We need our own serrated rubber contact wheel for the floor-standing belt grinder: the idler that backs the belt where the operator presses the work. Fabrication shops use it to deburr, chamfer and dress welds. They want it to cut faster than a smooth wheel, without howling and without chatter marks on bars down to 20 mm wide. We'd make about 5,000 a year, for new machines and as spares. It's a mid-priced wear part, so cost matters, but a wheel that shakes will come straight back.

The grinder is fixed. The belt is 75 mm wide (ISO 2976) and runs at 25 to 36 m/s. Hood and tool rest are set for a 199 mm wheel, give or take 1 mm, and there's 90 mm between the fork arms. The operator tracks the belt by tilting the axle. The grinder brings two sealed 6204 C3 bearings, DIN 472 circlips for 47 mm bores, a 20 mm axle and a spacer cut to suit your wheel. You supply the wheel with an empty bore. Each belt strand pulls with 250 N, and the operator adds up to 200 N anywhere across the belt. The fork is sprung, so keep the wheel under 1.8 kg. Run-out should be 0.1 mm at most and unbalance 30 g mm at most.

It runs dry, in metal dust and sparks, and the middle of the wheel can reach about 35 °C. The bearings mustn't creep in their seats at that heat. We're a metal and rubber shop. Bear in mind that our rubber moulds only open straight and our grinding machine won't take rubber.

**Design reasoning**

**What the belt and the operator ask**

At 36 m/s a 199 mm wheel turns at 3,450 rpm. Two strands at 250 N and the operator's 200 N make 700 N on the axle. The operator's share is the awkward part, because it may come at the belt's edge, 37.5 mm from mid-width. There it tips the wheel as well as pushing it. The wheel is an idler, so the cutting torque stays in the belt and only bearing drag and run-up pass through the tread.

I make the face 80 mm wide. That leaves 2.5 mm beside the belt on each side and 5 mm to each fork arm. The face is a plain cylinder with 1 mm chamfers. It needs no flanges or crown, since tilting the axle tracks the belt.

**Which way the grooves run**

Grooves straight across the face are the easiest to mould, but each land would strike the work along its whole length at once. With 34 of them at 3,450 rpm that is 57.5 x 34, or nearly 2,000 blows a second: a siren, and chatter marks. Grooves running round the wheel would be quiet, but the same strips of belt would always be unsupported and the work would come out striped.

So the grooves are helical. A shallow slant isn't enough. At 10 degrees a groove moves only 13 mm round the wheel over the belt's width, less than the 18.4 mm between grooves, so the support under a line of contact would still pulse. At 45 degrees the grooves repeat every 17.8 mm along the axis. A line across the belt always crosses about four lands, and a 20 mm bar always covers a full repeat.

Square to their run, the grooves are just under 7 mm wide at the mouth and the lands just under 6 mm. Along the axis, land is 8.2 mm of each 17.8 mm, so the pressure on the grains is about 2.2 times that of a smooth face. That is what makes the belt cut faster.

The grooves are 7 mm deep in 14 mm of rubber, which leaves 7 mm of solid ring beneath. The lands widen to about 9 mm at the foot, and a 1.2 mm root radius keeps them from tearing there. I choose black natural rubber at 70 Shore A: firm enough for weld dressing, with enough give for an even chamfer. It must be kept free of oil.

**Keeping the rubber on**

A separate ring slipped over the hub would be cheap to replace. At full speed, though, its own hoop stress is density times speed squared: 1,150 x 33², or about 1.3 MPa. Rubber of this hardness has a modulus near 5.5 MPa, so the ring would stretch by more than a fifth and lift. I therefore vulcanise the tread to the rim. About 0.6 kg of rubber at 12,000 m/s² pulls on 43,000 mm² of bond with 0.17 MPa, and a sound bond bears more than 3 MPa.

**A light hub that holds two bearings in line**

An aluminium hub 171 mm across and 80 mm wide, solid but for the bore, would weigh about 4.6 kg. Opened into rim, web and boss it has about 362 cm³ of metal. In iron that is still 2.6 kg; in aluminium A356 it is 0.97 kg.

The web is 7 mm thick and stands at mid-width, under the belt's pull. The operator's 200 N at the belt's edge bends it with 7,500 N mm. Spread round the end of the boss fillet, at 34 mm radius, that is 7,500 / (π x 34), or 70 N mm per mm, and about 9 MPa.

The rim works harder. It is 4 mm thick at its edge and tapers by 1 degree to about 4.6 mm at the web fillet, where the bending is greatest. With the edge load 30 mm out from the fillet and spread over 60 mm of rim, 6,000 N mm gives about 29 MPa. The belt's pull, 250 / (99.5 x 75) or 0.03 MPa on the face, adds about 5 MPa. At full speed the tread's 0.17 MPa and the rim's own 0.13 MPa pull outward too, which adds a steady 10 MPa or so where the web holds the rim in. The alloy yields at about 90 MPa even at curing heat. The stress from belt and operator comes round with every turn, so fatigue needs a test.

The usual bore has a shoulder for each bearing, but then the seats must be bored from opposite sides in two clampings, and any error tilts the bearings. I leave the shoulders out and bore both seats in one pass. Each bearing sits between two circlips in a 14.1 mm seat. The inner circlip keeps it from going too deep and the outer one keeps it in.

Between the inner circlip grooves the bore opens to 48 mm. That leaves a 0.75 mm step behind each inner circlip. A pressing force of 3 kN on its 115 mm² is 26 MPa. With the circlips' play, the bearings can lie 17.9 to 18.5 mm apart. Once the first is home against its inner circlip, 17.9 to 18.2 mm is left, so the spacer should be 18.1 mm, and the second bearing is pressed in only until it meets the spacer.

The outer rings turn against the load and would creep in a loose seat. Aluminium also outgrows steel by about 0.00047 mm per kelvin on 47 mm. The full P7 band would leave only 0.006 mm of grip on the loosest pair, which is gone after some 13 K. I hold the bore to 46.970 ±0.008 mm, which leaves at least 0.011 mm and lasts to about 23 K above a 20 °C room. A still tighter seat would use up the bearings' clearance.

**Casting, moulding and cutting**

At 5,000 a year a gravity die pays for itself. A pressure die would suit thinner walls; in this web and boss it would trap gas, which could open in the seats or blister during the cure. The die asks for draft and for a recess that is open from each side. Four 9.5 mm square windows are cored through the web, with 2 degrees of draft each way from its middle. They take the driving dogs of the balancing fixture and, being evenly spaced, don't upset the balance. The hub is turned all over in two clampings, with the seats last.

The rubber is transfer moulded onto the hot, primed rim at about 160 °C. Even 7 MPa of moulding pressure would put 7 x 85.5 / 4, or 150 MPa, into an unsupported rim edge. The mould therefore has aluminium plugs that fill the 163 mm rim mouths and back the rim.

A mould that opens straight can't release helical grooves, so I mould a plain ring, 1.2 mm a side oversize when cold. A grit-coated hob of module 4 then grinds the grooves from side to side. That sets the groove spacing at π x 4 mm square to the run, and 34 of these fit round the wheel at 45 degrees. It also sets the flanks: they lean 21 degrees along the axis, about 15 square to the groove, and this hob cuts none steeper. A carbide-grit drum on the mill trues the whole width, with the wheel on an arbor in its own bearing seats, so the face runs true to the bore.

**Order of work**

1. Cast and turn the hub, and gauge the seats.
2. Blast and prime the rim with the bore masked; mould and cure the tread.
3. Hob the grooves, true the face and cut the chamfers.
4. Check the balance in two planes and correct it by taking metal off the web, then gauge the seats again. The web is at mid-width, so this cures only static unbalance; a wheel that still wobbles is rejected.
5. At the grinder, fit the inner circlips, press in one bearing by its outer ring and fit its outer circlip. Add the spacer, the second bearing and its circlip, then the axle and belt.

**Check against the brief**

- Diameter 199 mm, where 198 to 200 mm is allowed: met. Width 80 mm in a 90 mm fork, for a 75 mm belt: met.
- Mass under 1.8 kg: met, at about 1.6 kg.
- Belt pull plus 200 N anywhere across the belt: to be tested. The static stresses above are well under yield, but the rim's fatigue life isn't proved. The nearer bearing sees about 580 N against a rating near 13 kN.
- Speed to 36 m/s: met on bond stress; bond quality to be tested on samples.
- No creep at 35 °C: to be tested. On paper the loosest pair grips to about 43 °C, but at 35 °C it has only about 0.004 mm of grip left. Hotter duty needs retaining compound.
- Metal dust and sparks: not shown. The bearings are sealed, but a trial must show whether sparks scorch the tread, or dust packs the grooves and upsets the balance.
- DIN 472 circlips: met at nominal size. The grooves are 49.5 mm across and 1.85 mm wide, and the lip outside the outer groove is the standard's least, 3.8 mm. With nothing to spare, the hub drawing must let the lip vary only upward. The lip is why the boss is 57.6 mm long: at 55 mm it would be about 7 g lighter, but the lip would be 1.3 mm short. The lip yields in shear only at about 30 kN, and pressing the bearings in doesn't load it.
- Faster cutting, no howl, no chatter on 20 mm bars: the geometry supports it; to be tested. Edges narrower than the 9.6 mm groove mouth along the axis can still dip.
- Run-out 0.1 mm and unbalance 30 g mm: to be tested on every wheel.
- 5,000 a year at a middle price: the processes suit the volume; not costed. The price per wheel, with tooling and hobbing time, has to be worked out before release. Hobbing and truing are the price of a straight-opening mould.

design.py (build123d, millimetres) builds the pieces and their assembly, and ends with product, the parts list, where each made piece names the folder of its shop programs. Its other words: bodies: what moves as one, the first standing still; joins: how the copies of a body hold; order: each copy with the way it comes from, and how far; show: about six seconds of the product at work; stands: false if it is held, hung or bolted down; mounted: what a wall, door or bench holds; spins: how it spins; part_of: the larger machine; yearly: how many are made in a year; spec: the ratings, loads, sizes and flows of such a product.

FILE: design.py
"""Serrated contact wheel for a belt grinder: a rubber tread vulcanised onto a cast aluminium hub."""

from math import pi, radians, sin, tan

from build123d import *


WHEEL_D = 199
WIDTH = 80  # takes a 75 wide abrasive belt, ISO 2976

# Hub
RIM_D = 171
RIM_WALL = 4  # at its edge
RIM_FILLET = 4
WEB = 7  # at mid-width, the back mirrors the front
BOSS_D = 58  # at its end
BOSS_LENGTH = 57.6
BOSS_FILLET = 5
BOSS_CHAMFER = 1
TAPER = 1  # of rim and boss, a side
EDGE_BREAK = 0.5
SEAT_D = 47  # P7 housing seats for two 6204 C3 bearings, 20 x 47 x 14, ISO 15
SEAT_LENGTH = 14.1  # between two circlips: the inner one stops the bearing at its depth
RELIEF_D = 48  # between the seats
CLIP_D = 49.5  # grooves for DIN 472 circlips, 47 x 1.75
CLIP_WIDTH = 1.85
CLIP_LIP = 3.8  # outside the outer groove, the least that DIN 472 allows
WINDOWS = 4
WINDOW = 9.5
WINDOW_CIRCLE = 140
WINDOW_DRAFT = 2
WINDOW_ANGLE = 37

# Tread, 70 Shore A
GROOVES = 34
HELIX = 45  # from the axis at half depth, left-handed
MODULE = 4  # the grooves lie pi times this apart, square to their run
GROOVE_DEPTH = 7
GROOVE_FLOOR = 4.2
FLANK = 21  # lean of the groove's sides along the axis; a hob cuts none steeper
GROOVE_ROOT = 1.2  # radius, so that the lands don't tear at their feet
TREAD_CHAMFER = 1
TREAD_ANGLE = 2

WHEEL_R, RIM_R, BOSS_R, SEAT_R = WHEEL_D / 2, RIM_D / 2, BOSS_D / 2, SEAT_D / 2
RIM_Z, BOSS_Z, WEB_Z = WIDTH / 2, BOSS_LENGTH / 2, WEB / 2
MOUTH_R = RIM_R - RIM_WALL
RIM_ROOT_R = MOUTH_R - (RIM_Z - WEB_Z) * tan(radians(TAPER))
BOSS_ROOT_R = BOSS_R + (BOSS_Z - WEB_Z) * tan(radians(TAPER))
OUTER_CLIP_Z = BOSS_Z - CLIP_LIP - CLIP_WIDTH / 2
INNER_CLIP_Z = OUTER_CLIP_Z - SEAT_LENGTH - CLIP_WIDTH
ROOT_R = WHEEL_R - GROOVE_DEPTH
LEAD = pi * MODULE * GROOVES / sin(radians(HELIX))


def corners(sketch, *points):
    """The sketch's vertices nearest to the given (radius, z) points."""
    return [sketch.vertices().sort_by_distance(point)[0] for point in points]


def windows():
    """The four square cores through the web, drafted both ways from its middle."""
    with BuildPart() as cores:
        with BuildSketch():
            with PolarLocations(WINDOW_CIRCLE / 2, WINDOWS):
                Rectangle(WINDOW, WINDOW)
        extrude(amount=WEB, both=True, taper=-WINDOW_DRAFT)
    return cores.part


def make_hub():
    with BuildPart() as hub:
        with BuildSketch(Plane.XZ) as section:
            Polygon((SEAT_R, 0), (RIM_R, 0), (RIM_R, RIM_Z), (MOUTH_R, RIM_Z), (RIM_ROOT_R, WEB_Z),
                    (BOSS_ROOT_R, WEB_Z), (BOSS_R, BOSS_Z), (SEAT_R, BOSS_Z), align=None)
            fillet(corners(section, (RIM_ROOT_R, WEB_Z)), RIM_FILLET)
            fillet(corners(section, (BOSS_ROOT_R, WEB_Z)), BOSS_FILLET)
            chamfer(corners(section, (BOSS_R, BOSS_Z)), BOSS_CHAMFER)
            chamfer(corners(section, (MOUTH_R, RIM_Z), (SEAT_R, BOSS_Z)), EDGE_BREAK)
            with Locations((0, OUTER_CLIP_Z), (0, INNER_CLIP_Z)):
                Rectangle(CLIP_D, CLIP_WIDTH, mode=Mode.SUBTRACT)
            mirror(about=Plane.XZ)
        revolve(axis=Axis.Z)
        Cylinder(RELIEF_D / 2, 2 * INNER_CLIP_Z, mode=Mode.SUBTRACT)
        add(windows(), mode=Mode.SUBTRACT)
    return hub.part


def groove():
    """One helical groove: it crosses +x at mid-width and runs out through both sides."""
    start, height = -RIM_Z - GROOVE_DEPTH, GROOVE_DEPTH + 1
    with BuildPart() as cutter:
        with BuildLine():
            Helix(LEAD, -2 * start, WHEEL_R, center=(0, 0, start), lefthand=True)
        with BuildSketch(Plane.XZ) as section:
            with Locations((ROOT_R + height / 2, start)):
                Trapezoid(GROOVE_FLOOR + 2 * height * tan(radians(FLANK)), height, 90 - FLANK, rotation=90)
            fillet(section.vertices().group_by(Axis.X)[0], GROOVE_ROOT)
        sweep(is_frenet=True)
    return cutter.part.rotate(Axis.Z, -360 * start / LEAD)


def make_tread():
    cutter = groove()
    with BuildPart() as tread:
        Cylinder(WHEEL_R, WIDTH)
        chamfer(tread.edges().filter_by(GeomType.CIRCLE), TREAD_CHAMFER)
        Hole(RIM_R)
        with PolarLocations(0, GROOVES):
            add(cutter, mode=Mode.SUBTRACT)
    return tread.part


if __name__ == "__main__":
    upright = Location((0, 0, WHEEL_R), (90, 0, 0))
    assembly = Compound(children=[
        upright * Rot(0, 0, WINDOW_ANGLE) * make_hub(),  # Hub-1
        upright * Rot(0, 0, TREAD_ANGLE) * make_tread(),  # Tread-1
    ])

product = {
    "name": "Serrated contact wheel",
    "yearly": 5000,
    "part_of": "belt grinder",
    "pieces": {
        "Hub": {"folder": "hub", "material": "aluminium A356", "finish": "aluminium"},
        "Tread": {"folder": "tread", "material": "rubber NR", "finish": "black rubber"},
    },
    "stands": False,
    "mounted": ["Hub-1"],  # not fixed: it turns on the grinder's two bearings
    "bodies": {"wheel": ["Hub-1", "Tread-1"]},
    "joins": [["Tread-1", "Hub-1", "overmould"]],  # vulcanised onto the primed rim
    "spins": {"axis": [0, 1, 0], "at": [0, 0, WHEEL_R]},  # an idler on the grinder's axle, driven by the belt
    "order": [{"put": ["Hub-1"]},
              {"put": ["Tread-1"], "from": [0, -1, 0], "travel": WIDTH + 10}],
    "show": [{"move": {"spin": 720}, "seconds": 6, "steady": True}],
    "spec": {
        "size": [WHEEL_D, WIDTH, WHEEL_D],
        "grams": 1600,
        "mates": [["Hub-1", "housing seat 6204", [0, side * BOSS_Z, WHEEL_R], [0, side, 0]] for side in (-1, 1)],
        # 500 N of belt pull and 200 N from the work stand as one force
        "loads": [{"on": "Tread-1", "newtons": 700, "way": [1, 0, 0], "at": [-WHEEL_R, 0, WHEEL_R]}],
    },
}
